We mill large sculptures and moulds from foam, wood and soft stone, and the work no longer fits our gantry machines. We need a floor-mounted six-axis industrial robot arm, delivered with a milling spindle and its supply lines.

1. Volume: 1,500 a year.
2. Payload: 210 kg at the tool flange, spindle included, with its centre of gravity up to 200 mm ahead of the flange and 150 mm off its axis.
3. Reach: 2.7 m from the vertical axis to the wrist centre.
4. Speed: at least 100°/s on the three main axes and 150°/s on the three wrist axes.
5. Travel: half a turn each way about the vertical axis. With the spindle fitted, the wrist bends 90° either way, and the tool makes a full turn at any bend.
6. Spindle: at least 3 kW and 15,000 rpm with a 6 mm cutter. Power and clean air stay connected through all arm travel.
7. Mass: 1,400 kg at most. A truck with forks 150 mm wide and 70 mm thick must be able to lift it.
8. Floor: our plates take eight M24 bolts on a 934 mm circle, in pairs 16° apart, centred on the diagonals.
9. Tool flange: ISO 9409-1-125-6-M10.
10. Supply: 400 V three-phase from a separate cabinet. All plugs are at the rear of the base.
11. Environment: fine dust and water mist. Motors, gearing and electronics to IP65.
12. Overrun: if control fails at full speed, reach and load, the turn about the vertical axis must still be stopped mechanically. Only small parts may need replacing afterwards.
13. Service: after a motor change, each axis can be set to zero on site with a gauge.

---

**What 210 kg does at full stretch**

The payload weighs 2,060 N. Its centre lies 415 mm ahead of the wrist centre and 150 mm off the axis. With the wrist bent so that it reaches furthest, it hangs 1.64 m from the elbow (A3). That makes 3.4 kN m, and the arm's own weight adds an estimated 1.2. At the shoulder (A2) payload and arm together come to about 10.8 kN m. At the wrist the lever is √(415² + 150²) = 441 mm, so A4 and A5 hold 0.91 kN m. A6 holds 2,060 × 0.15 = 0.31 kN m.

**Where the 2.7 m comes from**

The shoulder stands 350 mm ahead of the vertical axis. The link arm is 1,150 mm long and the forearm 1,200 mm, with the forearm's axis 41 mm off the elbow. The link arm stops 5° above level, so the reach is 350 + 1,150 cos 5° + 1,201 = 2,696 mm.

**Holding up the shoulder**

Without help the A2 motor would need 10,800 / (265 × 0.9) = 45 N m continuously, and the chosen servomotor gives 32. So a balancer pulls the link arm toward upright.

A coil spring loses. The pull has to grow from 24 to 34 kN over 243 mm, and a spring that soft needs over 800 mm of deflection. A cylinder with two 0.95 l gas accumulators does it in little space. With a 60 mm bore, a 32 mm rod and 168 bar it pulls 34 kN on a 198 mm lever, which is 6.7 kN m. That leaves 4.1 kN m at full forward stretch. The worst pose has the link arm about 15° forward of upright and the forearm level to the rear. There the balancer's 2.7 kN m adds to about 3.0 of load, 5.7 in all. The A2 reducer is rated at 7.0.

**Motors, reducers and speed**

Each joint turns on the main bearings of a bought cycloidal reducer. Only the fork at A5 has a further joint bearing, on its far side. A1 to A3 use one type of 6.6 kW motor. The wrist axes use one type of 2.8 kW and 9 N m.

- A1: 256:1, rated 4.9 kN m. Counting the motor's rotor, an estimated 4,600 kg m² takes at least 0.8 s to reach full speed, even at the 11.8 kN m peak.
- A3: 250:1, rated 4.9 kN m against 4.6 needed. This is the tightest axis.
- A4 and A5: 220:1 and 240:1, rated 1.6 kN m against 0.91 plus the wrist's small own weight.
- A6: 155:1, rated 0.8 kN m against 0.31.

In every case motor torque × ratio × 0.9 exceeds the reducer's rating, so the reducer sets the limit for holding a load. The motors' top speeds cover the axis speeds: 5,300 rpm allows A1 its 123°/s, and 7,000 rpm allows A5 its 172°/s.

**Keeping weight off the wrist**

Putting the A4 and A5 motors at the wrist would be simpler. But two 11 kg motors at 1.2 m add 0.26 kN m to A3, and their counterweight behind the elbow is lost. That uses up A3's margin. So they sit on the forearm's rear face and drive through two 910 mm shafts.

A steel tube of 32 × 26 mm would whirl at about 6,100 rpm, below the 6,900 it has to turn. Carbon fibre of the same size stays clear until about 10,600. Splined couplings let the shafts slide into place.

The A6 motor bolts to the back of the wrist, inside the forearm. Mitre and spur gears carry its drive round the A5 joint. Two-lipped seals part the wrist into four oil rooms, each with its own port and filled to four fifths, so the gears dip in oil whichever way the wrist is turned.

**Castings and gears**

Base, column, link arm and wrist body are ductile iron sand castings, which allow closed, cored shapes at 1,500 a year. At its waist the link arm is 252 × 192 mm with 17 mm walls. There 6.4 kN m makes about 7 MPa, against over 100 that ductile iron bears in fatigue, so strength doesn't set the wall. The forearm, gear housing and swivel housing are cast aluminium, because their weight loads A3. The small covers repeat well in a permanent mould, so they are gravity die cast.

Spur gears are turned from pre-hardened 42CrMo4, hobbed and induction-hardened. The large A1 wheel starts as a forging.

**Half a turn each way, and a hard stop**

A fixed stop takes up some of the circle, so it can't allow ±180°. Here a lug under the A1 reducer drags a loose block 79 mm each way along a pocket in the base, which gives ±185°.

An overrun at full speed, reach and load carries an estimated 10.6 kJ. At each end of the block stands a steel tube, 35 mm across with 4 mm walls, that folds up. With friction it should take 11.1 kJ in 45 mm. The stop and its cover are then replaced.

**Cables and hoses**

The robot's own cables rise through a 102 mm bore in A1. In the base they make a 1,400 mm loop, which takes up the turn. The spindle's supply has a loop of its own and climbs outside the arm in a 70 mm hose, where it can be reached. It ends at a plate above the elbow, so the tool hose beyond can be changed alone.

That tool hose stores what A4 winds up, in a side loop and a sprung slider with 280 mm of stroke. At the flange a hose would wrap round A6, so a slip ring with an air joint carries power and air across.

**Dust, water and zeroing**

Gear rooms have lip seals and O-rings, and the column's bowl and cheek drain through four holes. The resolver board sits in a sealed cast box behind the connector panel. Each axis has a capped cartridge with a sprung feeler. A gauge presses the feeler down until it finds a notch in the next link.

**Assembly and service**

The A1 reducer is bolted under the hanging column, and the base is bolted on from below. Motors, link arm and balancer follow. The wrist is built and shimmed on a bench, and the forearm goes onto the link arm. The robot's own cables are laid before the wrist goes on, and the A6 motor is plugged in through a hatch. The long shafts then slide in from the rear. The connector panel is screwed on once its plugs are in, and the resolver board goes in last, through the panel's window.

**Check against the brief**

1. Volume: the chosen processes suit 1,500 a year, about six a working day, but machining and assembly times are still to be worked out. Cut edges of the hose rail, cable tray and connector panel are dressed by hand.
2. Payload: not met at the drives' peak, and otherwise to be tested. Rated torque covers it on the other axes, but A3 has only about 7 % in hand, and that on an estimated arm weight. This must be worked out from the finished parts, and above 1.5 kN m A3 needs a larger reducer. The tilting loads on the reducers' main bearings are not yet checked either. At the drives' peak the fork's support bearing could see up to 26 kN, more than its static rating. A cylindrical roller bearing with a static rating above 26 kN must take its place before release; it is 6 mm wider, but the mitre gear behind it leaves only 5 mm, so its seat in the wrist body, the seal and the gap to the fork have to be worked out anew.
3. Reach: met as rounded, at 2,696 mm.
4. Speed: met without load, 112°/s on the slowest main axis and 172°/s on the slowest wrist axis. Moving the full payload at full speed takes 4.6 kN m × 1.95 rad/s = 9 kW at A3, and 5.7 × 2.01 = 11 kW at A2 in its worst pose, above the motors' rated 6.6. Before that is tested, their short-time torque at about 5,000 rpm must be checked on the maker's curve, and a larger motor chosen if it falls short.
5. Travel: met. A1 turns ±185° and A6 ±350°. The spindle is free at any A6 angle from −105° to +115° of bend. Beyond that the work program must keep it off the arm.
6. Spindle: power and speed met, 4 kW and 18,000 rpm. Whether the hoses follow the whole travel, and how long they last, is to be tested.
7. Mass and lifting: mass and fork size met. The budget was 1,115 kg, and the pieces as sized add up to about 1,216 with wiring. The fork tunnels are 176 × 84 mm. Which folded pose keeps the centre of gravity between the forks has to be worked out before the first lift.
8. Floor bolts: met, eight 26 mm holes on 934 mm, in pairs 16° apart on the diagonals.
9. Tool flange: met, six M10 on 125 mm, with a 160 mm spigot and an 80 mm bore.
10. Supply: met, with 400 V drives and every supply from outside plugged in at the base's rear panel.
11. IP65: to be tested.
12. Overrun: not met if the motor still pushes, and otherwise to be tested. The calculated margin is only about 5 %, and it counts no push from a motor still under power. At peak torque that push adds 11.8 × 0.045 / 0.286 = 1.9 kJ, 12.5 in all, so before release the crush tubes must be changed to take more than that. Their new size, and the load it puts on lug, pocket and cover, have to be worked out before the test.
13. Zeroing: met, one cartridge per axis.

The changes named in points 2 and 12 are not in the model yet: it still has the old support bearing at the fork, with its old seat, and the old crush tubes.

Two weak spots remain. The heavy root of the column's tail may freeze with a shrinkage void. The iron round it carries an estimated 20 MPa at most, but this stays open: the mould needs a feeder or chill there, and early castings must be sectioned before release. And position is measured at the motors only, so milling accuracy depends on gear play and arm stiffness, which are still to be measured.

design.py (build123d, millimetres) builds the pieces and their assembly, and ends with product, the parts list, where each made piece names the folder of its shop programs. Its other words: bodies: what moves as one, the first standing still; joins: how the copies of a body hold; joints: a tree, each at 0 in the pose drawn; stops: copies that meet at the end of a range; loops: pins that close a linkage; couples: gears, screws, belts and cables; followers: pushed along until they touch; springs: their two ends; order: each copy with the way it comes from, and how far; show: about six seconds of the product at work; stands: false if it is held, hung or bolted down; mounted: what a wall, door or bench holds; pushed: stays until it is moved on; carries: the load of its use; yearly: how many are made in a year; spec: the ratings, loads, sizes and flows of such a product; turn: leaves its place by turning; drives: what moves each axis; tools: tool points with their payload; harnesses: wires and cables with their ends, holds and runs, cut to length; tolerances: datums, sizes and fits that matter, by piece. Part 1 of 6:

FILE: design.py
"""Six-axis industrial robot arm, 210 kg at 2.7 m, dressed with a milling spindle and its hose pack.

Each link is drawn in a frame of its own: X forward, Y to the robot's left, Z up, with the link arm upright and the forearm level.
"""

import functools
import math
from bisect import bisect
from collections import namedtuple
from itertools import accumulate

from build123d import *


# Machined features. Each lies on a plane whose normal points out of the metal; above: how far over that plane it is cleared.
Seat = namedtuple("Seat", "name plane d depth cored above lead island points", defaults=(0, 4, 0, 0, ((0, 0),)))
Flat = namedtuple("Flat", "name plane width height above walled", defaults=(4, False))
Pocket = namedtuple("Pocket", "name plane width height depth above", defaults=(0,))
Holes = namedtuple("Holes", "name plane points kind d depth above pitch", defaults=(0, 0))  # kind: drill, tap, ream or flat
# A turned piece along Z from 0: its steps outside and inside as (diameter, length), its grooves outside and recesses inside as (diameter, from, width).
# lead: a chamfer on the far wall of its first groove, where a seal's lip climbs out.
Round = namedtuple("Round", "outside inside grooves edge recesses lead", defaults=((), (), 0.5, (), 0))
Gear = namedtuple("Gear", "module teeth start width backlash", defaults=(0.06,))  # backlash: off each tooth
Key = namedtuple("Key", "width length sunk proud")
Bearing = namedtuple("Bearing", "bore d width")
Motor = namedtuple("Motor", "square length flange pilot circle screw shaft shaft_length key")
Reducer = namedtuple("Reducer", "d flange pilot sunk hub proud circle screw input")


def facing(way, x=0, y=0, z=0):
    """The plane through x, y, z that looks along an axis. Its own x is the piece's X, or Y where it looks along X."""
    normal = [{"+": 1, "-": -1}[way[0]] * (axis == way[1]) for axis in "XYZ"]
    return Plane((x, y, z), x_dir=(0, 1, 0) if way[1] == "X" else (1, 0, 0), z_dir=normal)


def shifted(plane, x, y):
    return Plane(plane.from_local_coords((x, y, 0)), x_dir=plane.x_dir, z_dir=plane.z_dir)


def polar(radius, angle):
    return radius * math.cos(math.radians(angle)), radius * math.sin(math.radians(angle))


def ring(circle, count, first=None):
    """Evenly spaced points on a pitch circle, half a pitch off the x axis unless the first angle is given."""
    return [polar(circle / 2, (180 / count if first is None else first) + k * 360 / count) for k in range(count)]


def grid(xs, ys):
    return [(x, y) for x in xs for y in ys]


def both(half):
    return -half, half


def radial(radius, angle, z):
    """The plane that looks outward from a cylinder about Z."""
    return Plane((*polar(radius, angle), z), x_dir=(0, 0, 1), z_dir=(*polar(1, angle), 0))


def stud_seat(name, plane, thread, face, depth, above=6, pitch=0):
    return [Holes(f"{name} face", plane, [(0, 0)], "flat", face, 0, above), Holes(name, plane, [(0, 0)], "tap", thread, depth, 0, pitch)]


# ---------------------------------------------------------------- Axes
A2_OUT, A2_HEIGHT, LINK_LENGTH, A4_DROP, FOREARM_LENGTH, FLANGE_OUT = 350, 675, 1150, 41, 1200, 215
POSE = {"A1": 42, "A2": -90, "A3": 40, "A4": 0, "A5": -26, "A6": 0}
TRAVEL = {"A1": (-185, 185), "A2": (-140, -5), "A3": (-120, 155), "A4": (-350, 350), "A5": (-125, 125), "A6": (-350, 350)}
SPEED = {"A1": 123, "A2": 115, "A3": 112, "A4": 179, "A5": 172, "A6": 219}
REDUCTION = {"A1": 64, "A2": 265, "A3": 250, "A4": 55, "A5": 60, "A6": 155}  # of the reducers alone

# ---------------------------------------------------------------- Fits and standard parts
STOCK, DRAFT, POCKET_RADIUS = 3, 2, 10
SHIM = 1  # nominal, of rings DIN 988 that are picked at fitting for backlash or preload
PLAY, SEAT_PLAY = 0.04, 0.15  # off a shaft; on the milled seat of a bought unit, which its shaft centres before it is screwed down
SLIP = 0.02  # on the seat of an outer ring that is pushed in by hand
SNUG, TIGHT, PRESS, SHRUNK, SEAL_GRIP, SEAL_LIP = 0.01, 0.02, 0.04, 0.06, 0.2, 1  # interferences on the diameter
PITCH = {3: 0.5, 4: 0.7, 5: 0.8, 6: 1, 8: 1.25, 10: 1.5, 12: 1.75, 16: 2, 20: 2.5, 24: 3}
CLEAR = {3: 3.4, 4: 4.5, 5: 5.5, 6: 6.6, 8: 9, 10: 11, 12: 13.5, 16: 17.5, 20: 22, 24: 26}
COUNTERBORE = {4: 8, 6: 11, 8: 15, 10: 18, 12: 20, 16: 26}
KEY_5, KEY_6, KEY_10 = Key(5, 14, 3, 2.3), Key(6, 16, 3.5, 2.8), Key(10, 40, 5, 3.3)  # DIN 6885
B_6002, B_6904, B_6907, B_16010 = Bearing(15, 32, 9), Bearing(20, 37, 9), Bearing(35, 55, 10), Bearing(50, 80, 10)
B_6910, B_6828, B_NEEDLE, B_EYE = Bearing(50, 72, 12), Bearing(140, 175, 18), Bearing(15, 21, 12), Bearing(40, 68, 38)
B_6011 = Bearing(55, 90, 18)
CLIP_15, CLIP_35, CLIP_BORE_32, E_CLIP = Bearing(14.3, 19.5, 1), Bearing(33, 41, 1.5), Bearing(27.5, 33.7, 1.2), Bearing(3.2, 7.3, 0.6)  # as they sit in their grooves
COUPLING_CLIP, WASHER_8 = Bearing(10, 20, 1.2), Bearing(8.4, 16, 1.6)
SHIM_15, SHIM_35 = Bearing(15.1, 21, SHIM), Bearing(35.1, 45, SHIM)
SPLINE, HOB_RELIEF_D = Gear(0.6, 23, 0, 22), 12  # involute, 15 over its teeth
SEAL_PINION, SEAL_A3, SEAL_TUBE, SEAL_A6, SEAL_FORK = Bearing(20, 30, 7), Bearing(45, 62, 8), Bearing(120, 140, 10), Bearing(15, 30, 7), Bearing(50, 80, 8)
# Two-lipped seals part the wrist into four oil rooms: gear housing with A4 reducer, neck with A5 reducer, spur gears, and A6 mitre pair with its reducer.
# Each has a port of its own and is filled to four fifths, so that its gears dip any way up and the air takes up the warm oil
SEAL_NECK, SEAL_INNER, SEAL_SLEEVE = Bearing(38, 52, 7), Bearing(15, 24, 7), Bearing(18, 28, 7)
PLUG, PLUG_PITCH, PLUG_LENGTH = 16, 1.5, 10  # oil plugs DIN 908 M16x1.5
BUFFER_D, BUFFER_HEIGHT, SOCKET_THREAD = 44, 28, 20
LARGE_MOTOR = Motor(190, 250, 16, 180, 215, 12, 32, 58, KEY_10)  # IEC 60072 flange FF215
SMALL_MOTOR = Motor(125, 220, 12, 110, 145, 8, 19, 28, SPLINE)
PILOT_DEPTH, O_RING, O_RING_AT, SEAL_ROD = 8, 2.5, 3.7, Bearing(32, 42, 7)

# ---------------------------------------------------------------- Reducers: z = 0 is the face that the case is bolted to
A1_UNIT = Reducer(480, 106, 400, 8, 360, 137, 440, 16, 176)
A2_UNIT = Reducer(370, 42, 310, 55, 280, 90, 340, 12, 45)
A3_UNIT = Reducer(325, 30, 270, 65, 240, 52, 300, 12, 45)
A4_UNIT = Reducer(240, 40, 190, 20, 186, 52, 218, 10, 56)
A5_UNIT = Reducer(236, 28, 184, 34, 150, 34, 210, 8, 48)
A6_UNIT = Reducer(204, 30, 150, 16, 130, 39, 182, 8, 20)
A1_CASE_BOLTS, A2_CASE_BOLTS, A3_CASE_BOLTS = ring(A1_UNIT.circle, 16), ring(A2_UNIT.circle, 20), ring(A3_UNIT.circle, 20)
A4_CASE_BOLTS = [polar(A4_UNIT.circle / 2, 45 + 90 * group + 11 * k) for group in range(4) for k in range(-2, 3)]
A5_CASE_BOLTS = ring(A5_UNIT.circle, 12)
A6_CASE_BOLTS = [polar(A6_UNIT.circle / 2, 45 + 90 * group + 15 * k) for group in range(4) for k in (-1, 0, 1)]  # clear of the spur gears' room
WRIST_BOLTS = [polar(A4_UNIT.circle / 2, side + a) for side in (0, 180) for a in both(11)]  # these keep the wrist shut when it is off the arm
A1_HUB_BOLTS, A2_HUB_BOLTS = ring(260, 12), ring(172, 15)
A3_HUB_BOLTS = [polar(radius, 90 + 120 * group + step * (k - (count - 1) / 2)) for group in range(3) for radius, count, step in ((102, 6, 12), (79, 3, 15)) for k in range(count)]
A4_HUB_BOLTS = [polar(84, side * a) for side in (1, -1) for a in (9, 27, 90, 108, 153, 171)]
A5_HUB_BOLTS = [polar(60, side * a) for side in (1, -1) for a in range(45, 146, 20)]
A6_HUB_BOLTS = ring(102, 12)
HUB_RING_BORE, HUB_RING_SUNK, GROOVE_WIDTH = 137, 2, 3.4  # O-rings in the hub faces of A4 and A5

# ---------------------------------------------------------------- Zeroing
# A gauge on the cartridge pushes the feeler onto the next link, and finds the bottom of a notch there as the axis creeps past its angle
ZERO = {"A1": -20, "A2": -130, "A3": 20, "A4": 0, "A5": 0, "A6": 40}
CARTRIDGE_THREAD, CARTRIDGE_NOSE, GAUGE_THREAD, FEELER_D, FEELER_OUT, FEELER_GAP, NOTCH_D = 12, 12, 16, 4, 4, 2, 8
NOTCH_OFF = CARTRIDGE_NOSE + FEELER_OUT + FEELER_GAP  # from a cartridge's seat to the face with the notch
CARTRIDGE = Round([(CARTRIDGE_THREAD, 10), (10.5, 2), (20, 4), (14.5, 2), (GAUGE_THREAD, 8)])
CARTRIDGE_TOP = facing("+Z", z=26)
CARTRIDGE_SLOT_WIDTH, CARTRIDGE_SLOT_DEPTH = 3, 2  # under the cap, for a forked driver
CARTRIDGE_CUTS = [Holes("spring room", CARTRIDGE_TOP, [(0, 0)], "flat", 8, 13), Holes("feeler guide", CARTRIDGE_TOP, [(0, 0)], "ream", FEELER_D, 31)]
FEELER_SPRING, FEELER_SPRING_FREE = Bearing(6.2, 7.2, 10), 14
FEELER = Round([(FEELER_D - PLAY, 21), (5.6, 6), (7.8, 4)], grooves=[(E_CLIP.bore, FEELER_OUT - E_CLIP.width, E_CLIP.width + 0.05)], edge=1.4)
A2_FEELER_RADIUS, A2_FEELER_ANGLE, A3_FEELER_RADIUS, A4_FEELER_RADIUS, A5_FEELER_RADIUS = 295, 140, 180, 110, 132
POST_THREAD, POST_STUD = 12, 17


def cartridge_seat(plane, depth=17):
    return stud_seat("zeroing cartridge", plane, CARTRIDGE_THREAD, 22, depth, 4, 1)


def notch(plane):
    return Holes("zero notch", plane, [(0, 0)], "drill", NOTCH_D, 0, 1)


def post_seat(plane):
    return stud_seat("tie post", plane, POST_THREAD, 22, POST_STUD + 3)


# ---------------------------------------------------------------- Hose clamps and their brackets
THICK_HOSE, THIN_HOSE, CLAMP_WALL, CLAMP_WIDTH = 70, 48, 14, 36
CLAMP_SPAN = 46  # half the distance between a clamp's screws
BRACKET_SHEET, BRACKET_WIDTH, BRACKET_DROP, BRACKET_SPAN = 8, 60, 30, 16
BRACKET_BOLTS = grid(both(BRACKET_SPAN), [0])

# ---------------------------------------------------------------- Base frame
FOOT_WIDTH, FOOT_HEIGHT, RIM_HEIGHT, BASE_TOP, BASE_CEILING, BASE_WALL = 64, 18, 16, 250, 212, 14
# Outline of the skirt: height, x of its corners, y of its flat sides, x of its bowed front.
BASE_SKIRT = [(0, 232, 392, 412), (196, 88, 382, 272), (208, 76, 368, 258), (232, 60, 205, 222)]
BASE_HOLLOW = [(-30, 234, 379, 412), (186, 84, 369, 261), (194, 76, 360, 252), (BASE_CEILING, 62, 215, 225)]
BASE_RIB_Y, RIB_FOOT, FORK_Y, FORK_Z, FORK_WIDTH, FORK_HEIGHT = 164, 20, 268, 132, 176, 84
BOX_HALF, BOX_TOP, BOX_FRONT, BOX_REAR, BOX_LEAN = 195, 350, -252, -470, 12
PANEL_WIDTH, PANEL_HEIGHT, PANEL_SHEET, PANEL_MIDDLE = 360, 326, 8, 178
PANEL_PLANE = Plane((BOX_REAR + PANEL_MIDDLE * math.tan(math.radians(BOX_LEAN)), 0, PANEL_MIDDLE), x_dir=(0, -1, 0),
                    z_dir=(-math.cos(math.radians(BOX_LEAN)), 0, math.sin(math.radians(BOX_LEAN))))
PANEL_BOLTS = grid(both(170), (-150, 0, 150)) + grid([0], both(153))
ANCHOR_CIRCLE, ANCHOR_SPREAD, ANCHOR_WASHER = 934, 8, Bearing(25, 56, 6)  # the conical washer is drawn flat, as it is when tight
ANCHOR_SEAT = FOOT_HEIGHT - 1
ANCHORS = [polar(ANCHOR_CIRCLE / 2, 45 + 90 * k + a) for k in range(4) for a in both(ANCHOR_SPREAD)]
A1_HUB_Z = BASE_TOP - 6
TUBE_COLLAR, TUBE_COLLAR_HEIGHT = 140, 5
BASE_POSTS = [facing("-Z", -140, y, BASE_CEILING + 2) for y in (92, -92)]
BASE_EARTH = facing("-Z", -175, 0, BASE_CEILING + 2)
# The A1 loops of both harnesses slide on a tray under the ribs.
TRAY_SEAT, TRAY, TRAY_SHEET, TRAY_BOLTS = facing("-Z", 100, 0, RIB_FOOT), (450, 2 * BASE_RIB_Y + 20), 3, grid(both(190), both(BASE_RIB_Y))
TRAY_OUTLINE = [(x * TRAY[0] / 2, y * TRAY[1] / 2, 20) for x, y in ((1, 1), (-1, 1), (-1, -1), (1, -1))]
# The lug under the A1 reducer drags the trailing stop along a pocket in the connection box, and so gets past half a turn each way before a pad meets the pocket's end.
LUG_SHEET, LUG_REACH, LUG_BOLTS = 20, 302, [polar(220, a) for a in (-22.5, 0, 22.5)]
LUG_SIDE = [(LUG_REACH, 24, 8), (240, 29, 12), (228, 122, 24), (160, 98, 15), (186, 35, 60)]
LUG_OUTLINE = LUG_SIDE + [(x, -y, radius) for x, y, radius in LUG_SIDE[::-1]]
STOP_X, STOP_FLOOR, STOP_ROOF, STOP_TRAVEL, STOP_PLAY, LUG_WAY = -286, 253, 323, 79, 0.2, (250, 281)
STOP_FRONT, STOP_HORNS, STOP_REAR, STOP_UNDERSIDE = -244, -216, -326, 240  # outside of the pocket's walls
STOP_BLOCK, FOLD_ROOM_D, FOLD_ROOM_DEPTH, CRUSH_D, CRUSH_SUNK, CRUSH_HEIGHT = (56 - STOP_PLAY, 56, STOP_ROOF - STOP_FLOOR - STOP_PLAY), 50, 15, 35, 7, 42
# An overrun at full speed, reach and load folds the tube behind the pad, which brings arm, gears and rotor to rest; the stop and its cover are then replaced.
CRUSH_TUBE, STOP_PAD = Round([(CRUSH_D + SHRUNK, 76)], [(27, 76)]), Round([(27.4, 8), (CRUSH_D, 5)], edge=1)
STOP_ENDS = [facing(side, 0, y, CRUSH_HEIGHT) for side, y in zip(("-Y", "+Y"), both(STOP_BLOCK[1] / 2))]
CRUSH_OUT = CRUSH_TUBE.outside[0][1] - FOLD_ROOM_DEPTH - CRUSH_SUNK
STOP_CUTS = [cut for end in STOP_ENDS for cut in (Seat("fold room", end, FOLD_ROOM_D, FOLD_ROOM_DEPTH, 0, 0),
                                                  Seat("tube seat", end.offset(-FOLD_ROOM_DEPTH), CRUSH_D, CRUSH_SUNK, 0, 0, 0.5))]
STOP_COVER, STOP_COVER_SEAT, STOP_COVER_BOLTS = (80, 384, 25), facing("+Z", -298.5, 0, STOP_ROOF), grid(both(22), both(179))
STOP_COVER_CUTS = [Holes("screws", facing("+Z", z=STOP_COVER[2]), STOP_COVER_BOLTS, "drill", CLEAR[12], STOP_COVER[2] + 1)]
STOP_POCKET = Pocket("stop pocket", facing("+Z", STOP_X, 0, STOP_ROOF), STOP_BLOCK[0] + STOP_PLAY, STOP_BLOCK[1] + 2 * (STOP_TRAVEL + CRUSH_OUT + STOP_PAD.outside[1][1]),
                     STOP_ROOF - STOP_FLOOR)
A1_CARTRIDGE = facing("-X", -A1_UNIT.d / 2 - NOTCH_OFF, 0, 360)
BASE_CUTS = [
    Flat("sole", facing("-Z", x=-30), 900, 840),
    Holes("reducer screw seats", facing("-Z", z=BASE_CEILING), A1_HUB_BOLTS, "flat", COUNTERBORE[16], 2, 3),
    *[cut for post in BASE_POSTS for cut in post_seat(post)],
    *stud_seat("earth stud", BASE_EARTH, 8, 18, 21),
    Holes("tray screws", TRAY_SEAT, TRAY_BOLTS, "tap", 6, 13),
    Seat("top face", facing("+Z", z=BASE_TOP), 410, 0, 112),
    Seat("reducer seat", facing("+Z", z=BASE_TOP), A1_UNIT.hub + SEAT_PLAY, BASE_TOP - A1_HUB_Z, 112, 0, 1),
    Seat("cable tube seat", facing("+Z", z=A1_HUB_Z), TUBE_COLLAR, TUBE_COLLAR_HEIGHT, 112, 0, 0.5),
    Holes("reducer screws", facing("+Z", z=A1_HUB_Z), A1_HUB_BOLTS, "drill", CLEAR[16], 34),
    Seat("anchor faces", facing("+Z", z=FOOT_HEIGHT), ANCHOR_WASHER.d + 1, FOOT_HEIGHT - ANCHOR_SEAT, points=ANCHORS),
    Flat("panel face", PANEL_PLANE, PANEL_WIDTH + 8, PANEL_HEIGHT + 8),
    Holes("panel screws", PANEL_PLANE, PANEL_BOLTS, "tap", 6, 9),
    Pocket("stop cover seat", STOP_COVER_SEAT, STOP_COVER[0] + 1, STOP_COVER[1] + 30, 0, 52),
    STOP_POCKET,
    Holes("stop cover screws", STOP_COVER_SEAT, STOP_COVER_BOLTS, "tap", 12, 28),
]
BASE_JIG_CUTS = [
    Holes("anchor holes", facing("+Z", z=FOOT_HEIGHT), ANCHORS, "drill", CLEAR[24], FOOT_HEIGHT + 0.5),
    Holes("locating pin holes", facing("+Z", z=FOOT_HEIGHT), ring(ANCHOR_CIRCLE, 4), "drill", 20, FOOT_HEIGHT + 0.5),
    *cartridge_seat(facing("+X", STOP_FRONT, 0, A1_CARTRIDGE.origin.Z))[1:],
]

# ---------------------------------------------------------------- Rotating column
COLUMN_FOOT = A1_HUB_Z + A1_UNIT.proud
COLUMN_FLOOR, A1_MOTOR_X, A1_MOTOR_Z, CHEEK_FACE, A2_MOTOR_Y = 458, -180, 520, -14, 72
GEAR_CEILING = 432
TAIL_X, TAIL_Z, TAIL_D, TAIL_FACE, BALANCER_Y, PIN_SEAT = -440, 630, 140, -150, -190, 50
STOP_RADIUS, FRONT_STOP, TOP_STOP = 222, 2, 101
# Rows of the bowl and of the pocket in it: z, x from and to, y from and to, fullness left and right, parting.
BOWL = [(400, -238, 238, -238, 238, (2, 2), 0), (425, -250, 242, -236, 240, (2, 2), 0), (455, -300, 222, -200, 243, (2.1, 2.3), 0),
        (480, -336, 176, -152, 245, (2.2, 3), 0), (510, -376, 150, -131, 245, (2.2, 4.5), 0), (560, -436, 130, -127, 242, (2.2, 5), 0),
        (630, -474, 120, -126, 236, (2.2, 5), 0), (698, -474, 114, -126, 230, (2.2, 5), 0)]
POCKET = [(COLUMN_FLOOR, -270, 110, -106, 215, (2.2, 4), 0), (510, -345, 105, -108, 223, (2.2, 5), 0), (560, -385, 100, -108, 221, (2.4, 5), 0),
          (630, -385, 92, -107, 213, (2.5, 5), 0), (700, -385, 86, -107, 206, (2.5, 5), 0), (860, -385, 86, -107, 206, (2.5, 5), 0)]
# Rows of the cheek: x, z from and to, left side (negative) and right side, fullness right and left, parting.
CHEEK = [(-150, 560, 690, -215, 10, (4, 5), 0), (-60, 480, 722, -228, 10, (4, 5), 0), (35, 440, 760, -212, 10, (4, 5), 0), (120, 415, 826, -172, 10, (4, 5), 0),
         (240, 404, 884, -138, 10, (4, 5), 0), (350, 446, 900, -132, 10, (4, 5), 0), (440, 490, 876, -130, 10, (4, 5), 0),
         (510, 540, 820, -124, 10, (4, 4.5), 0), (548, 600, 756, -110, 10, (4, 4), 0), (562, 655, 697, -70, 9, (4, 3), 0)]
CHEEK_HOLLOW = [(0, 480, 715, -190, -8, 4, -80), (120, 470, 800, -150, -8, 4.5, -65), (240, 452, 856, -118, -8, 4.5, -50), (330, 466, 870, -112, -8, 4.5, -50),
                (380, 520, 830, -100, -12, 4, -50)]
A2_FACE, A2_MOTOR_FACE = facing("-Y", A2_OUT, CHEEK_FACE, A2_HEIGHT), facing("+Y", A2_OUT, A2_MOTOR_Y, A2_HEIGHT)
A1_FACE, A1_MOTOR_FACE = facing("-Z", z=COLUMN_FOOT), facing("+Z", A1_MOTOR_X, 0, A1_MOTOR_Z)
TAIL_PLANE = facing("-Y", TAIL_X, TAIL_FACE, TAIL_Z)
RIGHT_PAD, REAR_PAD, LEFT_PAD = facing("-Y", -105, -242, 398), facing("-X", -300, 0, 420), facing("+Y", -200, 250, 560)


def stop_plane(centre, y, radius, angle, way):
    """A buffer's seat at a radius and angle about an axis along Y; it looks the way the angle grows (1) or falls (-1)."""
    (x, z), (dx, dz) = polar(radius, angle), polar(1, angle + 90 * way)
    return Plane((centre[0] + x, y, centre[1] + z), x_dir=(0, 1, 0), z_dir=(dx, 0, dz))


def motor_seat(name, plane, motor, cored, depth=0):
    return [Seat(f"{name} pilot", plane, motor.pilot + SEAT_PLAY, PILOT_DEPTH + 1, cored, 0, 1),
            Holes(f"{name} screws", plane, ring(motor.circle, 4), "tap", motor.screw, depth or 2 * motor.screw)]


def oil_port(name, plane, depth, above=12):
    return [Holes(f"{name} face", plane, [(0, 0)], "flat", 24, 0, above), Holes(name, plane, [(0, 0)], "tap", PLUG, PLUG_LENGTH + 3, 0, PLUG_PITCH),
            Holes(f"{name} passage", plane, [(0, 0)], "drill", 10, depth)]


A2_STOPS = [stop_plane((A2_OUT, A2_HEIGHT), -42, STOP_RADIUS, FRONT_STOP, -1), stop_plane((A2_OUT, A2_HEIGHT), -42, STOP_RADIUS, TOP_STOP, 1)]
COLUMN_PORTS = [facing("+Z", 0, 150, A1_MOTOR_Z), facing("+Y", A2_OUT, A2_MOTOR_Y, A2_HEIGHT + 116), facing("+Y", A2_OUT, A2_MOTOR_Y, A2_HEIGHT - 116)]
COLUMN_POSTS = [facing("+Z", x, y, A1_MOTOR_Z) for x, y in ((52, 86), (-342, 20), (-38, 88))]
A2_CARTRIDGE = shifted(facing("-Y", y=-140), *polar(A2_FEELER_RADIUS, A2_FEELER_ANGLE))  # on the link arm
A2_NOTCH = shifted(facing("-Y", A2_OUT, A2_CARTRIDGE.origin.Y + NOTCH_OFF, A2_HEIGHT), *polar(A2_FEELER_RADIUS, A2_FEELER_ANGLE - ZERO["A2"] - 90))
NOTCH_BOSS = 26
TAIL_PAD, CHEEK_RIB = facing("+Z", TAIL_X + 4, -28, 707), facing("-Y", 322, CHEEK_FACE + 0.5, 472)
TAIL_BOSSES = [Plane((x, 0, z), x_dir=(0, 1, 0), z_dir=(-3, 0, -4)) for x, z in ((-402, 508), (-342, 466))]
# Water and dust leave by the bowl's floor on each side, the corner behind the A1 motor and the bottom of the cheek: mouth and depth
DRAIN_D, DRAIN_Z = 14, COLUMN_FLOOR + 6
BOWL_DRAINS = [(facing("+Y", -90, 246, DRAIN_Z), 42), (facing("-Y", -60, -200, DRAIN_Z), 104), (facing("-X", -332, 30, DRAIN_Z + 7), 51), (facing("-Z", 260, 55, 402), 58)]
COLUMN_CUTS = [
    Seat("foot face", A1_FACE, 500, 0, 375),
    Seat("A1 reducer seat", A1_FACE, A1_UNIT.pilot + SEAT_PLAY, A1_UNIT.sunk + 1, 375, 0, 1),
    Holes("A1 reducer screws", A1_FACE, A1_CASE_BOLTS, "tap", 16, 28),
    Seat("wheel bearing face", facing("-Z", z=GEAR_CEILING), 196, 0, 126),
    Seat("wheel bearing seat", facing("-Z", z=GEAR_CEILING), B_6828.d + SLIP, B_6828.width, 126, 0, 1),
    Seat("bearing relief", facing("-Z", z=GEAR_CEILING + B_6828.width), 162, 1, 126, 0),
    Seat("tube seal seat", facing("-Z", z=GEAR_CEILING + B_6828.width + 1), SEAL_TUBE.d, SEAL_TUBE.width + 1, 126, 0, 1),
    Flat("A1 motor face", A1_MOTOR_FACE, 208, 208, walled=True),
    *motor_seat("A1 motor", A1_MOTOR_FACE, LARGE_MOTOR, 168),
    Seat("pinion bearing seat", facing("+Z", A1_MOTOR_X, 0, GEAR_CEILING + B_6011.width), B_6011.d + SLIP, B_6011.width + 5, 82, 6),
    Seat("cheek face", A2_FACE, 384, 0, 300),
    Seat("A2 reducer seat", A2_FACE, A2_UNIT.pilot + SEAT_PLAY, A2_UNIT.sunk + 1, 298, 0, 1),
    Holes("A2 reducer screws", A2_FACE, A2_CASE_BOLTS, "tap", 12, 24),
    Seat("A2 motor face", A2_MOTOR_FACE, 270, 0, 168),
    *motor_seat("A2 motor", A2_MOTOR_FACE, LARGE_MOTOR, 168, 17),  # blind: there is oil behind this wall
    Seat("tail face", TAIL_PLANE, 130, 0),
    Seat("balancer pin seat", TAIL_PLANE, PIN_SEAT, 55, 0, 0, 1),
    *[cut for pad in (RIGHT_PAD, REAR_PAD, LEFT_PAD) for cut in (Seat("bracket pad", pad, 64, 0), Holes("bracket screws", pad, BRACKET_BOLTS, "tap", 8, 13))],
    *[Holes("buffer stud", stop, [(0, 0)], "tap", 10, 18) for stop in A2_STOPS],
    *[cut for post in COLUMN_POSTS for cut in post_seat(post)],
    Seat("notch land", A2_NOTCH, NOTCH_BOSS + 8, 0),  # the whole top of its boss, over which the feeler passes
    notch(A2_NOTCH),
    *[Holes("drain", mouth, [(0, 0)], "flat", DRAIN_D, depth) for mouth, depth in BOWL_DRAINS],
    Holes("accessory thread", TAIL_PAD, [(0, -62)], "tap", 10, 14),
    Holes("A1 oil way", facing("-Z", *tuple(COLUMN_PORTS[0].origin)[:2], GEAR_CEILING - 2), [(0, 0)], "drill", 10, 75),
    *oil_port("A1 oil port", COLUMN_PORTS[0], 0, 4)[:2],
    *[cut for port in COLUMN_PORTS[1:] for cut in oil_port("A2 oil port", port, 32, 3)],
]

# ---------------------------------------------------------------- Link arm
FOOT_FACE, FOOT_FLOOR, HEAD_FACE, HEAD_FLOOR, HEAD_RECESS = -58, -140, -146, -194, 240
HUB_PAD = 212
A3_CASE_Y = -112
EAR_X, EAR_Z, EAR_FACE, EAR_SLOT = -207, 18, -248, 54
# Rows: z, inner and outer face (to the right), x from and to, fullness, parting.
LINK = [(-150, 90, 150, -60, 60, 3, 0), (-90, 74, 185, -150, 150, 4, 0), (0, 68, 255, -180, 196, 4.5, 0), (70, 70, 335, -190, 200, 5, 0),
        (150, 84, 370, -188, 192, 5.5, 0), (220, 122, 382, -178, 183, 5.5, 0), (300, 153, 386, -162, 170, 5.5, 0), (450, 171, 386, -140, 149, 5.5, 0),
        (600, 178, 381, -129, 133, 5.5, 0), (750, 180, 372, -126, 126, 5.5, 0), (900, 174, 358, -131, 131, 5.5, 0), (1040, 156, 334, -150, 150, 5, 0),
        (1150, 151, 272, -160, 160, 4.5, 0), (1220, 151, 250, -144, 144, 4.5, 0), (1270, 151, 238, -106, 106, 4.5, 0), (1298, 153, 228, -60, 60, 4, 0),
        (1309, 162, 212, -18, 18, 3, 0)]
LINK_HOLLOW = [(40, 146, 275, -125, 172, 4, 0), (110, 130, 334, -138, 176, 5, 0), (170, 124, 356, -158, 170, 5.5, 0), (220, 143, 364, -159, 164, 5.5, 0), (300, 172, 368, -144, 152, 5.5, 0),
               (450, 188, 369, -123, 132, 5.5, 0), (600, 195, 364, -112, 116, 5.5, 0), (750, 197, 355, -109, 109, 5.5, 0), (900, 192, 341, -114, 114, 5.5, 0),
               (990, 186, 327, -124, 124, 5, 0), (1062, 200, 306, -86, 86, 3, 0)]
# Rows of the balancer's ear: z, inner and outer face, x from and to, fullness, parting.
EAR = [(-42, 150, 240, -222, -150, 2.5, -190), (-22, 128, 262, -250, -120, 3, -190), (18, 118, 274, -266, -100, 3.5, -190), (60, 120, 284, -250, -100, 3.5, -180),
       (110, 132, 296, -214, -100, 3, -160), (200, 170, 290, -172, -100, 2.5, -140)]
LINK_FOOT, LINK_HEAD = facing("+Y", y=FOOT_FACE), facing("+Y", y=HEAD_FACE, z=LINK_LENGTH)
FOOT_SEAT, HEAD_SEAT = facing("-Y", y=FOOT_FLOOR + 2), facing("-Y", y=HEAD_FLOOR + 4, z=LINK_LENGTH)
EAR_PLANE, EAR_BOLTS = facing("-Y", EAR_X, EAR_FACE, EAR_Z), ring(57, 4)
LINK_PADS = [facing("-Y", 0, -387, 195), facing("-Y", 0, -370, 880)]
LINK_BOSSES, LINK_BOSS_PLANE = grid(both(62), both(55)), facing("-Y", 0, -391, 520)
LINK_LUGS = (-66, 203)
LINK_POSTS = [facing("-Y", 34, FOOT_FLOOR + 2, 40)]
LINK_EARTH = facing("-Y", -40, FOOT_FLOOR + 2, -20)
A3_CARTRIDGE = facing("-Y", 0, -164, LINK_LENGTH + A3_FEELER_RADIUS)
LINK_CUTS = [
    Seat("foot face", LINK_FOOT, 380, 0, 260),
    Seat("A2 hub seat", LINK_FOOT, A2_UNIT.hub + SEAT_PLAY, FOOT_FACE - CHEEK_FACE + A2_UNIT.proud, 0, 0, 1),
    Seat("head face", LINK_HEAD, 340, 0, 225),
    Seat("A3 hub seat", LINK_HEAD, A3_UNIT.hub + SEAT_PLAY, HEAD_FACE - A3_CASE_Y + A3_UNIT.proud, 0, 0, 1),
    Holes("A2 screw seats", FOOT_SEAT, A2_HUB_BOLTS, "flat", COUNTERBORE[16], 0, 14),
    Holes("A2 hub screws", LINK_FOOT.offset(-44), A2_HUB_BOLTS, "drill", CLEAR[16], 39),
    Holes("A3 screw seats", HEAD_SEAT, A3_HUB_BOLTS, "flat", COUNTERBORE[12], 0, 8),
    Holes("A3 hub screws", LINK_HEAD.offset(-18), [(x, -y) for x, y in A3_HUB_BOLTS], "drill", CLEAR[12], 31),
    *[cut for post in LINK_POSTS for cut in post_seat(post)],
    *stud_seat("earth stud", LINK_EARTH, 8, 18, 23),
    Seat("cartridge recess", A2_CARTRIDGE, 32, 0, 0, 40),
    *cartridge_seat(A2_CARTRIDGE)[1:],
    *cartridge_seat(A3_CARTRIDGE),
    Seat("pin recess", EAR_PLANE, 78, 0, 0, 48),
    Seat("balancer pin bore", EAR_PLANE, B_EYE.bore, 112, 0, 0, 1),
    Holes("pin screws", EAR_PLANE, EAR_BOLTS, "tap", 6, 15),
    *[cut for pad in LINK_PADS for cut in (Flat("clamp pad", pad, 130, 50, 9), Holes("clamp screws", pad, grid(both(CLAMP_SPAN), [0]), "tap", 8, 15))],
    Holes("accessory threads", LINK_BOSS_PLANE, LINK_BOSSES, "tap", 10, 13),
]

# ---------------------------------------------------------------- Forearm
FOREARM_REAR, FOREARM_FRONT, A3_MOTOR_Y, SHAFT_OFFSET, RAIL_Z = -194, 752, 78, 82.5, 176
# Rows: x, z from and to, left side (negative) and right side, fullness, parting.
FOREARM = [(FOREARM_REAR - STOCK, -207, 148, -76, 76, 7, 0), (-100, -201, 156, -75, 80, 6, 0), (0, -194, 163, -74, 86, 5, 0), (150, -183, 140, -82, 98, 3.6, 0),
           (240, -175, 113, -94, 104, 3, 0), (350, -165, 91, -106, 110, 2.6, 0), (520, -155, 76, -115, 115, 2.2, 0), (640, -159, 77, -118, 118, 2.05, 0),
           (FOREARM_FRONT + STOCK, -161, 79, -120, 120, 2, 0)]
ELBOW_SWELL = [(140, -90, 118, -20, 97, 3.6, 0), (240, -116, 100, -20, 108, 3.4, 0), (350, -140, 80, -20, 117, 2.9, 0), (450, -150, 66, -20, 115, 2.6, 0),
               (570, -146, 50, -20, 102, 2.2, 0)]  # its lower edge is the crease that runs down the right side
FOREARM_HOLLOW = [(-168, -190, 134, -58, 60, 5, 0), (0, -180, 148, -54, 66, 4.5, 0), (150, -169, 126, -64, 83, 3.6, 0), (240, -162, 99, -81, 91, 3, 0),
                  (350, -152, 78, -93, 97, 2.6, 0), (520, -145, 64, -102, 102, 2.2, 0), (660, -145, 63, -104, 104, 2.05, 0), (715, -140, 58, -98, 98, 2, 0),
                  (820, -140, 58, -98, 98, 2, 0)]
A3_FACE, A3_MOTOR_FACE = facing("-Y", y=A3_CASE_Y), facing("+Y", y=A3_MOTOR_Y)
WRIST_FACE = facing("+X", FOREARM_FRONT, 0, -A4_DROP)
A4_MOTOR_FACE, A5_MOTOR_FACE = (facing("-X", FOREARM_REAR, 0, -A4_DROP + side * SHAFT_OFFSET) for side in (1, -1))
RAIL_PADS, RAIL_SPAN = (-165, 205), 24
RAIL_BOLTS = grid(RAIL_PADS, both(RAIL_SPAN))
WRIST_SPIGOT, A3_WALL_Y, CABLE_HOLE_X, CABLE_HOLE_Z = 202, -42, 280, -A4_DROP
A3_STOP_RADIUS, A3_UPPER_STOP, A3_LOWER_STOP = 206, 38, -8
A3_STOPS = [stop_plane((0, 0), -127, A3_STOP_RADIUS, A3_UPPER_STOP, 1), stop_plane((0, 0), -127, A3_STOP_RADIUS, A3_LOWER_STOP, -1)]
HATCH_SIZE, HATCH_RADIUS, HATCH_SHEET, HATCH_LEAN, HATCH_CABLE, HATCH_BOLTS = (190, 100), 12, 3, 6, -48, grid(both(82), both(36))
HAND_HOLE, HATCH_GAP = (150, 72, 34), 1.6  # the gasket is squeezed to this gap
HATCH_PLANE = Plane((CABLE_HOLE_X, 101, CABLE_HOLE_Z), x_dir=polar(1, HATCH_LEAN), z_dir=polar(1, 90 + HATCH_LEAN))
FOREARM_PORTS, A3_SEAL_FACE = [facing("+Z", 0, -44, 158), facing("-Z", 0, -44, -178)], facing("-Y", y=A3_WALL_Y + 2)
A3_NOTCH = shifted(facing("-Y", y=A3_CARTRIDGE.origin.Y + NOTCH_OFF), *polar(A3_FEELER_RADIUS, ZERO["A3"]))
PLAQUE_X, PLAQUE_SIZE, PLAQUE_Y = 575, (250, 76), 119
FOREARM_CUTS = [
    Seat("elbow face", A3_FACE, 336, 0, 255),
    Seat("A3 reducer seat", A3_FACE, A3_UNIT.pilot + SEAT_PLAY, A3_UNIT.sunk + 1, 255, 0, 1),
    Seat("input seal face", A3_SEAL_FACE, 82, 0, 50),
    Seat("input seal seat", A3_SEAL_FACE, SEAL_A3.d, SEAL_A3.width + 1, 50, 0, 1),
    Holes("A3 reducer screws", A3_FACE, A3_CASE_BOLTS, "tap", 12, 31),
    Seat("A3 motor face", A3_MOTOR_FACE, 270, 0, 168, 8),
    *motor_seat("A3 motor", A3_MOTOR_FACE, LARGE_MOTOR, 168, 32),
    Seat("wrist face", WRIST_FACE, 250, 0, 185),
    Seat("wrist seat", WRIST_FACE, WRIST_SPIGOT, 7, 185, 0, 0.5),
    Holes("wrist screws", WRIST_FACE, A4_CASE_BOLTS, "tap", 10, 24),
    Flat("motor face", facing("-X", FOREARM_REAR, 0, -20), 170, 400),
    *motor_seat("A4 motor", A4_MOTOR_FACE, SMALL_MOTOR, 98, 20),
    *motor_seat("A5 motor", A5_MOTOR_FACE, SMALL_MOTOR, 98, 20),
    *[Flat("rail pad", facing("+Z", x, 0, RAIL_Z), 60, 100) for x in RAIL_PADS],
    Holes("rail screws", facing("+Z", z=RAIL_Z), RAIL_BOLTS, "tap", 10, 22),
    *[Holes("buffer stud", stop, [(0, 0)], "tap", 10, 18) for stop in A3_STOPS],
    *[cut for port, depth in zip(FOREARM_PORTS, (36, 56)) for cut in oil_port("oil port", port, depth, 18)],
    Flat("notch land", A3_NOTCH, 130, 200),  # the whole top of the buffer block, over which the feeler passes
    notch(A3_NOTCH),
    Holes("hatch screws", HATCH_PLANE, HATCH_BOLTS, "tap", 6, 24),
]

# ---------------------------------------------------------------- In-line wrist, about the wrist centre
HOUSING_REAR, HOUSING_FLOOR, HOUSING_FRONT, A4_CASE_X, A6_MOTOR_X = FOREARM_FRONT - FOREARM_LENGTH, -428, -365, -328, -522
NECK_REAR, NECK_FLANGE = A4_CASE_X + A4_UNIT.proud - 4, -240
HEAD_D, HEAD_RIGHT, HEAD_LEFT, HEAD_ROOM, DISC_D = 124, -60, 58, 76, 186
# Rows: x, y from and to, z from and to, fullness, parting.
NECK = [(-250, -66, 66, -66, 66, 2, 0), (-215, -56, 58, -58, 58, 2.2, 0), (-150, -45, 50, -50, 50, 2.6, 0), (-95, -44, 50, -46, 46, 3, 0), (-20, -52, 50, -52, 52, 3, 0)]
NECK_FACE, DISC_FACE, HEAD_SIDE = facing("-X", NECK_REAR), facing("+Y", y=HEAD_LEFT), facing("-Y", y=HEAD_RIGHT)
TUBE_BEARING_X, CAP_PLANE = -68, facing("+X", 48)
A4_CARTRIDGE = facing("+X", A4_CASE_X + A4_UNIT.flange + NOTCH_OFF, 0, A4_FEELER_RADIUS)
A5_NOTCH = shifted(DISC_FACE, *polar(A5_FEELER_RADIUS, 180))
A5_STOPS, NECK_PORT, NECK_SEAL_FACE = [facing("+Z", -164, 0, 48), facing("-Z", -164, 0, -48)], facing("+Y", -195, 52), NECK_FACE.offset(-4)
HOSE_ROD_PLANE, HOSE_ROD_THREAD = facing("+Z", -258, 68, 86), 14
WRIST_CUTS = [
    Seat("flange face", NECK_FACE, 256, 0, 44),
    *cartridge_seat(facing("-X", NECK_REAR, 0, A4_FEELER_RADIUS))[1:],
    Seat("A4 hub seat", NECK_FACE, A4_UNIT.hub + SEAT_PLAY, 4, 44, 0, 0.5),
    Seat("neck seal seat", NECK_SEAL_FACE, SEAL_NECK.d, SEAL_NECK.width + 1, 42, 0, 1),
    Holes("A4 hub screws", NECK_FACE.offset(-4), A4_HUB_BOLTS, "drill", CLEAR[10], 39),
    Seat("disc face", DISC_FACE, 296, 0, 66),
    notch(A5_NOTCH),
    Seat("A5 hub seat", DISC_FACE, A5_UNIT.hub + SEAT_PLAY, 4, 66, 0, 0.5),
    Seat("bevel room", DISC_FACE.offset(-4), HEAD_ROOM, 99, 66, 0),
    Holes("A5 hub screws", DISC_FACE.offset(-4), A5_HUB_BOLTS, "tap", 10, 17),
    Seat("side face", HEAD_SIDE, 140, 0, 66),
    Seat("support bearing seat", HEAD_SIDE, B_16010.d - TIGHT, SEAL_FORK.width + B_16010.width, 66, 0, 0.5),
    Seat("front mouth", CAP_PLANE, 96, 0, 0, 45),
    Seat("disc relief", CAP_PLANE.offset(28), 106, 0, 0, 17),  # room for the cutter's nut
    Seat("front bore", CAP_PLANE, HEAD_ROOM, 89, 0, 0, 0.5),
    Seat("hub room", CAP_PLANE.offset(-89), 60, 17, 44, 0),
    Seat("tube bearing seat", facing("+X", TUBE_BEARING_X + B_6907.width), B_6907.d - TIGHT, B_6907.width, 44, 0, 0.5),
    *[Flat("A4 screw seats", facing(side, NECK_FLANGE + 9).offset(out), 20, 156, 100 - out) for side, out in (("+Y", 66), ("-Y", 66), ("+Z", 71), ("-Z", 71))],
    Flat("cartridge face", facing("+Z", A4_CARTRIDGE.origin.X + 10, 0, A4_FEELER_RADIUS - 10.5), 20, 60, 25),
    *[cut for stop in A5_STOPS for cut in stud_seat("buffer stud", stop, 6, 22, 8)],
    *oil_port("oil port", NECK_PORT, 20, 7),
    Holes("hose rod face", HOSE_ROD_PLANE, [(0, 0)], "flat", 30, 0, 4),
    Holes("hose rod", HOSE_ROD_PLANE, [(0, 0)], "tap", HOSE_ROD_THREAD, 21, 0, 1.5),
]

FORK_LEFT, FORK_RIGHT, A5_CASE_Y, OVAL_FACE, GEAR_FLOOR, A6_CASE_X, CROSS_X = 62, -64, 100, -122, -88, 150, 102
# Half the outline of the oval cover and of the gear room under it, from the rear to the front.
OVAL = [(-98, 0), (-72, 50), (0, 75), (75, 64), (136, 50), (152, 0)]
OVAL_ROOM = [(-62, 0), (-45, 36), (0, 52), (75, 44), (124, 33), (141, 0)]
OVAL_BOLTS = [(x, side * z) for x, z in ((-70, 36), (0, 64), (72, 55), (133, 41)) for side in (1, -1)]
BRIDGE = [(69, -80, 8, -10, 10, 2.5, 0), (82, -96, 24, -30, 30, 2.8, 0), (100, -104, 40, -55, 55, 2.5, 0), (112, -104, 84, -71, 71, 2.4, 0),
          (126, -103, 97, -88, 88, 2.1, 0), (140, -98, 98, -98, 98, 2, 0)]
A5_FACE, OVAL_PLANE, A6_FACE = facing("+Y", y=A5_CASE_Y), facing("-Y", y=OVAL_FACE), facing("+X", A6_CASE_X)
GEAR_PLANE, CROSS_PLACES = facing("-Y", y=GEAR_FLOOR), [(0, 0), (CROSS_X, 0)]
SLEEVE_BOLTS, A5_CARTRIDGE = ring(63, 4), A5_NOTCH.offset(NOTCH_OFF)
A6_PORT = facing("+Y", 133, 98)
SWIVEL_CUTS = [
    Seat("left face", A5_FACE, 244, 0, 172, 6),
    Seat("A5 reducer seat", A5_FACE, A5_UNIT.pilot + SEAT_PLAY, 42, 172, 0, 0.5),
    Holes("A5 reducer screws", A5_FACE, A5_CASE_BOLTS, "tap", 8, 23),
    *cartridge_seat(A5_CARTRIDGE),
    *oil_port("A6 oil port", A6_PORT, 48, 5),
    Flat("cover face", facing("-Y", 28, OVAL_FACE), 270, 170),
    Seat("sleeve faces", GEAR_PLANE, 74, 0, 0, 5, points=CROSS_PLACES),
    Seat("rear sleeve bore", GEAR_PLANE, B_16010.bore, 28, 0, 0, 0.5),
    Seat("front sleeve bore", GEAR_PLANE, B_16010.bore, 86, 0, 0, 0.5, points=CROSS_PLACES[1:]),
    Holes("sleeve screws", GEAR_PLANE, [(x + u, v) for x, _ in CROSS_PLACES for u, v in SLEEVE_BOLTS], "tap", 4, 10),
    Holes("idler face", GEAR_PLANE, [(CROSS_X / 2, 0)], "flat", 24, 0, 5),
    Holes("idler axle", GEAR_PLANE, [(CROSS_X / 2, 0)], "ream", 12, 15),
    Holes("cover screws", OVAL_PLANE, OVAL_BOLTS, "tap", 6, 14),
    Seat("front face", A6_FACE, 260, 0, 138, 8),
    Seat("A6 reducer seat", A6_FACE, A6_UNIT.pilot + SEAT_PLAY, A6_UNIT.sunk + 1, 0, 0, 0.5),
    Seat("bevel room", A6_FACE.offset(-A6_UNIT.sunk - 1), 52, 21, 0, 0),
    Holes("A6 reducer screws", A6_FACE, A6_CASE_BOLTS, "tap", 8, 20),
]

# ---------------------------------------------------------------- A1 spur stage and cable tube
A1_WHEEL_Z, A1_SLEEVE_TOP, A1_BORE, WHEEL_BOLTS = 392, 395, 124, ring(160, 8)
A1_WHEEL_TEETH, A1_PINION_TEETH = Gear(3, 96, 0, 22, 0.12), Gear(3, 24, 0, 24, 0.12)


def tip_d(gear):
    return gear.module * (gear.teeth + 2)


A1_WHEEL = Round([(tip_d(A1_WHEEL_TEETH), 22), (147, 18), (B_6828.bore + TIGHT, B_6828.width)], [(A1_UNIT.input + PLAY, 3), (A1_BORE, 55)])
A1_WHEEL_CUTS = [Holes("screws", facing("+Z", z=22), WHEEL_BOLTS, "drill", CLEAR[6], 20)]
A1_PINION = Round([(tip_d(A1_PINION_TEETH), 24), (62, 17), (B_6011.bore + SNUG, B_6011.width), (54, 60)], [(46, 18), (LARGE_MOTOR.shaft + SLIP, 101)])
# It slides onto the keyed shaft, and a screw in the centre hole, DIN 332 DS M12, draws it against the shoulder.
PINION_WASHER, SHAFT_CENTRE = Bearing(13.5, 44, 4), [Holes("centre hole", facing("+Z", z=LARGE_MOTOR.shaft_length), [(0, 0)], "tap", 12, 28)]
TUBE_RING_AT = 13
TUBE_LINER = Round([(109, 235), (110.1, 30), (136, 6)], [(102, 271)], edge=1.5)  # its flange roofs the gap over the seal
CABLE_TUBE = Round([(TUBE_COLLAR - 0.3, TUBE_COLLAR_HEIGHT), (A1_BORE - SEAT_PLAY, 16), (SEAL_TUBE.bore, 214)], [(110, 235)],
                   [(A1_BORE - 4, TUBE_RING_AT - GROOVE_WIDTH / 2, GROOVE_WIDTH)], 1)

# ---------------------------------------------------------------- Wrist drives
WHEEL_TEETH, A4_PINION_TEETH, A5_PINION_TEETH = Gear(1.5, 88, 0, 16), Gear(1.5, 22, 94, 18), Gear(1.5, 22, 67, 19)
SPUR_TEETH, IDLER_TEETH = Gear(1.5, 34, 0, 14), Gear(1.5, 34, 0, 20)
LARGE_BEVEL, SMALL_BEVEL = Gear(2.5, 28, 58, 11), Gear(2, 22, 34, 8)  # start: from the back of the hub's shim to the apex
SMALL_HUB, LARGE_HUB = 30, 46
PINION_X, A4_WHEEL_X, A5_WHEEL_X, A5_TUBE_X, A6_SHAFT_X = -492, -398, -408, -448, A6_MOTOR_X + SMALL_MOTOR.shaft_length + 1
DRIVE_SHAFT_X, DRIVE_SHAFT_LENGTH, DRIVE_SHAFT_D, DRIVE_SHAFT_BORE, GLUE_GAP = -1375.5, 910, 32, 26, 0.1
COUPLING_LENGTH, COUPLING_SUNK, SPLINE_BORE, A6_SPLINE = 36, 28, SPLINE.module * (SPLINE.teeth - 1), SPLINE._replace(width=14)
THIN_SHAFT_D, A6_SHAFT_LENGTH, CROSS_SHAFT_Y, SPUR_Y = B_6002.bore, 476, -117, -114
A6_SHAFT_KEY, CROSS_SHAFT_KEYS, A5_TUBE_KEYS = A6_SHAFT_LENGTH - 9, (12, 91), (30, 401)
REAR_BEARING_X, WAVE_SPRING, CARRIER_X, THRUST_BEARING_X = -444, Bearing(48.5, 54, 3), -450, -463

PINION_PLACES = grid([0], (SHAFT_OFFSET, -SHAFT_OFFSET))
PINION_SPRING = Bearing(32, 36.5, 1.5)  # a pinion's outer rings slide in their seats, and this presses the front one toward the rear


def clip_groove(clip, z):
    """The groove of a shaft circlip that lies from z on."""
    return clip.bore, z - 0.05, clip.width + 0.1


A4_PINION, A5_PINION = (Round([(tip_d(SPLINE), 35), (B_6904.bore + SNUG, 29), (25, teeth.start - 64), (tip_d(teeth), teeth.width), (25, 127 - teeth.start - teeth.width),
                               (B_6904.bore + SNUG, B_6904.width)], grooves=[(HOB_RELIEF_D, SPLINE.width, 35 - SPLINE.width)], edge=0.8)
                        for teeth in (A4_PINION_TEETH, A5_PINION_TEETH))
# Carbon-fibre tube: it whirls at 10600 rpm, and turns at 6900 at most.
DRIVE_SHAFT = Round([(DRIVE_SHAFT_D, DRIVE_SHAFT_LENGTH)], [(DRIVE_SHAFT_BORE, DRIVE_SHAFT_LENGTH)], edge=0)
A6_SHAFT_CLIPS = (THRUST_BEARING_X - CLIP_15.width, THRUST_BEARING_X + B_6002.width + SHIM, -SMALL_BEVEL.start - CLIP_15.width)
A6_COUPLING_X, COUPLING_CLIP_X = -511.5, -477  # this coupling floats 0.5 mm each way between the motor's shoulder and a clip on the shaft
A6_SHAFT = Round([(THIN_SHAFT_D, A6_SHAFT_LENGTH)], lead=1, grooves=[(HOB_RELIEF_D, A6_SPLINE.width, 7.5), clip_groove(COUPLING_CLIP, COUPLING_CLIP_X - A6_SHAFT_X),
                                                                     *(clip_groove(CLIP_15, x - A6_SHAFT_X) for x in A6_SHAFT_CLIPS)])
CROSS_SHAFT = Round([(THIN_SHAFT_D + SNUG, 33), (SEAL_SLEEVE.bore, 14), (20, 27), (THIN_SHAFT_D + SNUG, 26)],
                    grooves=[clip_groove(CLIP_15, SPUR_Y - CLIP_15.width - CROSS_SHAFT_Y)], edge=0.7)
# The couplings slide on greased splines, and float 0.5 mm each way between the shoulders of motor and pinion.
COUPLING = Round([(DRIVE_SHAFT_BORE - GLUE_GAP, COUPLING_SUNK), (DRIVE_SHAFT_D, COUPLING_LENGTH - COUPLING_SUNK)], [(SPLINE_BORE, COUPLING_LENGTH)], edge=1)
A6_COUPLING = Round([(25, 34)], [(SPLINE_BORE, 34)], edge=1)
A4_WHEEL = Round([(tip_d(WHEEL_TEETH), 16), (62, 17)], [(B_6910.bore + SLIP, 33)])
A5_WHEEL = Round([(tip_d(WHEEL_TEETH), 16), (LARGE_HUB, 10)], [(B_6907.bore - SNUG, 26)])
A5_TUBE = Round([(B_6907.bore + SNUG, 40), (38, 340), (B_6907.bore + SNUG, 32)], [(SEAL_INNER.d, SEAL_INNER.width + 1), (18, 392), (B_NEEDLE.d - TIGHT, B_NEEDLE.width)],
                [clip_groove(CLIP_35, REAR_BEARING_X - CLIP_35.width - A5_TUBE_X)], 0.7)
# The seal carrier closes the gear housing, and its bearing locates the A6 shaft both ways.
SEAL_CARRIER_X, SEAL_CARRIER_BOLTS = -473, ring(72, 4)
SEAL_CARRIER = Round([(46, 15), (84, 8), (B_6907.d - PLAY, 3)], [(SEAL_A6.d, SEAL_A6.width), (27.5, 3), (B_6002.d + SLIP, 13), (48, 3)],
                     recesses=[(CLIP_BORE_32.d, THRUST_BEARING_X + B_6002.width - SEAL_CARRIER_X, CLIP_BORE_32.width + 0.1)])
SEAL_CARRIER_CUTS = [Holes("screws", facing("+Z", z=CARRIER_X - SEAL_CARRIER_X), SEAL_CARRIER_BOLTS, "drill", CLEAR[5], 9)]
SLEEVE_Y, SLEEVE_COLLAR, SLEEVE_SEAL_SEAT = -94, 6, 11
SLEEVE = Round([(72, SLEEVE_COLLAR), (B_16010.bore - TIGHT, 54)],
               [(B_6002.d - SNUG, B_6002.width), (SEAL_SLEEVE.d, SLEEVE_SEAL_SEAT), (25, 31), (B_6002.d - SNUG, B_6002.width)], edge=0.7)
SLEEVE_CUTS = [Holes("screws", facing("-Z"), SLEEVE_BOLTS, "drill", CLEAR[4], 7)]
SPUR_GEAR = Round([(tip_d(SPUR_TEETH), 14), (SMALL_HUB, 5)], [(THIN_SHAFT_D - SNUG, 19)])
IDLER_Y, AXLE_Y = -98, -74
IDLER = Round([(tip_d(IDLER_TEETH), IDLER_TEETH.width)], [(B_6002.d - TIGHT, B_6002.width), (28, 2 * SHIM), (B_6002.d - TIGHT, B_6002.width)])
AXLE = Round([(12 + PRESS, 14), (20, 10), (B_6002.bore, 24)], grooves=[clip_groove(CLIP_15, AXLE_Y - IDLER_Y + IDLER_TEETH.width)])

DOWELS, LANTERN = grid(both(A4_UNIT.circle / 2), [0]), 124
HOUSING_BACK, HOUSING_FACE, HOUSING_INSIDE = facing("-X", HOUSING_REAR), facing("+X", HOUSING_FRONT), facing("+X", HOUSING_FLOOR)
A6_MOTOR_FACE, HOUSING_PORT, HOUSING_FILLER = facing("-X", A6_MOTOR_X), facing("-Z", -385, 0, -118), facing("+Y", -400, 118)
CARRIER_FACE, CLOSING_SUNK = facing("-X", CARRIER_X), 13
HOUSING_CUTS = [
    Seat("front face", HOUSING_FACE, 250, 0, 180),
    Seat("pinion bearing faces", HOUSING_INSIDE, 40, 0, 0, 3, points=PINION_PLACES),
    Seat("pinion bearing seats", HOUSING_INSIDE, B_6904.d + SLIP, B_6904.width, 0, 0, 0.5, points=PINION_PLACES),
    Seat("tube bearing face", HOUSING_INSIDE, 66, 0, 0, 3),
    Seat("hub way", HOUSING_INSIDE, LARGE_HUB + 2, 4, 0, 0),
    Seat("seal seats", HOUSING_INSIDE.offset(-B_6904.width), SEAL_PINION.d, HOUSING_FLOOR - B_6904.width - HOUSING_REAR, 0, 0, 0.8, points=PINION_PLACES),
    Seat("pinion ways", facing("+X", HOUSING_REAR), 25, 7, 0, 0, points=PINION_PLACES),
    Holes("closing screws", HOUSING_FACE, WRIST_BOLTS, "drill", CLEAR[8], 75),
    Holes("wrist screws", HOUSING_FACE, A4_CASE_BOLTS, "drill", CLEAR[10], 90),
    Holes("dowels", HOUSING_FACE, DOWELS, "ream", 8, 11),
    Seat("rear face and spigot", HOUSING_BACK, 270, 0, 0, 6, island=WRIST_SPIGOT - SEAT_PLAY),
    Seat("motor face", A6_MOTOR_FACE, 180, 0, 95),
    *motor_seat("A6 motor", A6_MOTOR_FACE, SMALL_MOTOR, 95, 20),
    Holes("closing screw seats", HOUSING_BACK, WRIST_BOLTS, "flat", COUNTERBORE[8], CLOSING_SUNK),
    Seat("carrier face", CARRIER_FACE, 88, 0, 0, 3),
    Seat("tube bearing seat", CARRIER_FACE, B_6907.d + SLIP, REAR_BEARING_X + B_6907.width + WAVE_SPRING.width - CARRIER_X, 0, 0, 0.5),
    Holes("carrier screws", CARRIER_FACE, SEAL_CARRIER_BOLTS, "tap", 5, 14),
    *oil_port("oil port", HOUSING_PORT, 20, 3),
    *oil_port("filling port", HOUSING_FILLER, 28, 3),
]
BEARING_PLATE = Round([(A4_UNIT.d, A4_CASE_X - HOUSING_FRONT)], [(B_6910.d - TIGHT, B_6910.width), (66, 4), (A4_UNIT.pilot + SEAT_PLAY, A4_UNIT.sunk + 1)], edge=1)
BEARING_PLATE_CUTS = [
    Seat("pinion bearing seats", facing("-Z"), B_6904.d + SLIP, B_6904.width + PINION_SPRING.width, 0, 0, 0.5, points=PINION_PLACES),
    Holes("wrist screws", facing("-Z"), A4_CASE_BOLTS, "flat", CLEAR[10], 37.5),
    Holes("closing screws", facing("-Z"), WRIST_BOLTS, "flat", CLEAR[8], 37.5),
    Holes("dowels", facing("-Z"), DOWELS, "ream", 8, 38),  # right through: the reamer is run on into the gear housing, with the two clamped in line
]
ROUND_COVER_HEIGHT, ROUND_COVER_BOLTS, OVAL_COVER_HEIGHT, COVER_SEAT = 44, ring(A5_UNIT.circle, 6, 0), 20, 8
ROUND_COVER_PORT, ROUND_COVER_SEAT = facing("+Z", *polar(74, 150), ROUND_COVER_HEIGHT - 4), 30
ROUND_COVER_CUTS = [
    Seat("joint face", facing("-Z"), 250, 0, 170),
    Holes("screws", facing("-Z"), ROUND_COVER_BOLTS, "drill", CLEAR[6], 32),
    Holes("counterbores", facing("+Z", z=ROUND_COVER_SEAT), ROUND_COVER_BOLTS, "flat", 15, 0, 14),
    Holes("oil port face", ROUND_COVER_PORT, [(0, 0)], "flat", 24, 0, 5),
    Holes("oil port", ROUND_COVER_PORT, [(0, 0)], "tap", PLUG, 17, 0, PLUG_PITCH),
    Holes("centre hole", facing("+Z", z=ROUND_COVER_HEIGHT), [(0, 0)], "drill", 8, 4, 1),
]
OVAL_COVER_PORT = facing("+Z", -42, 0, OVAL_COVER_HEIGHT - 2)
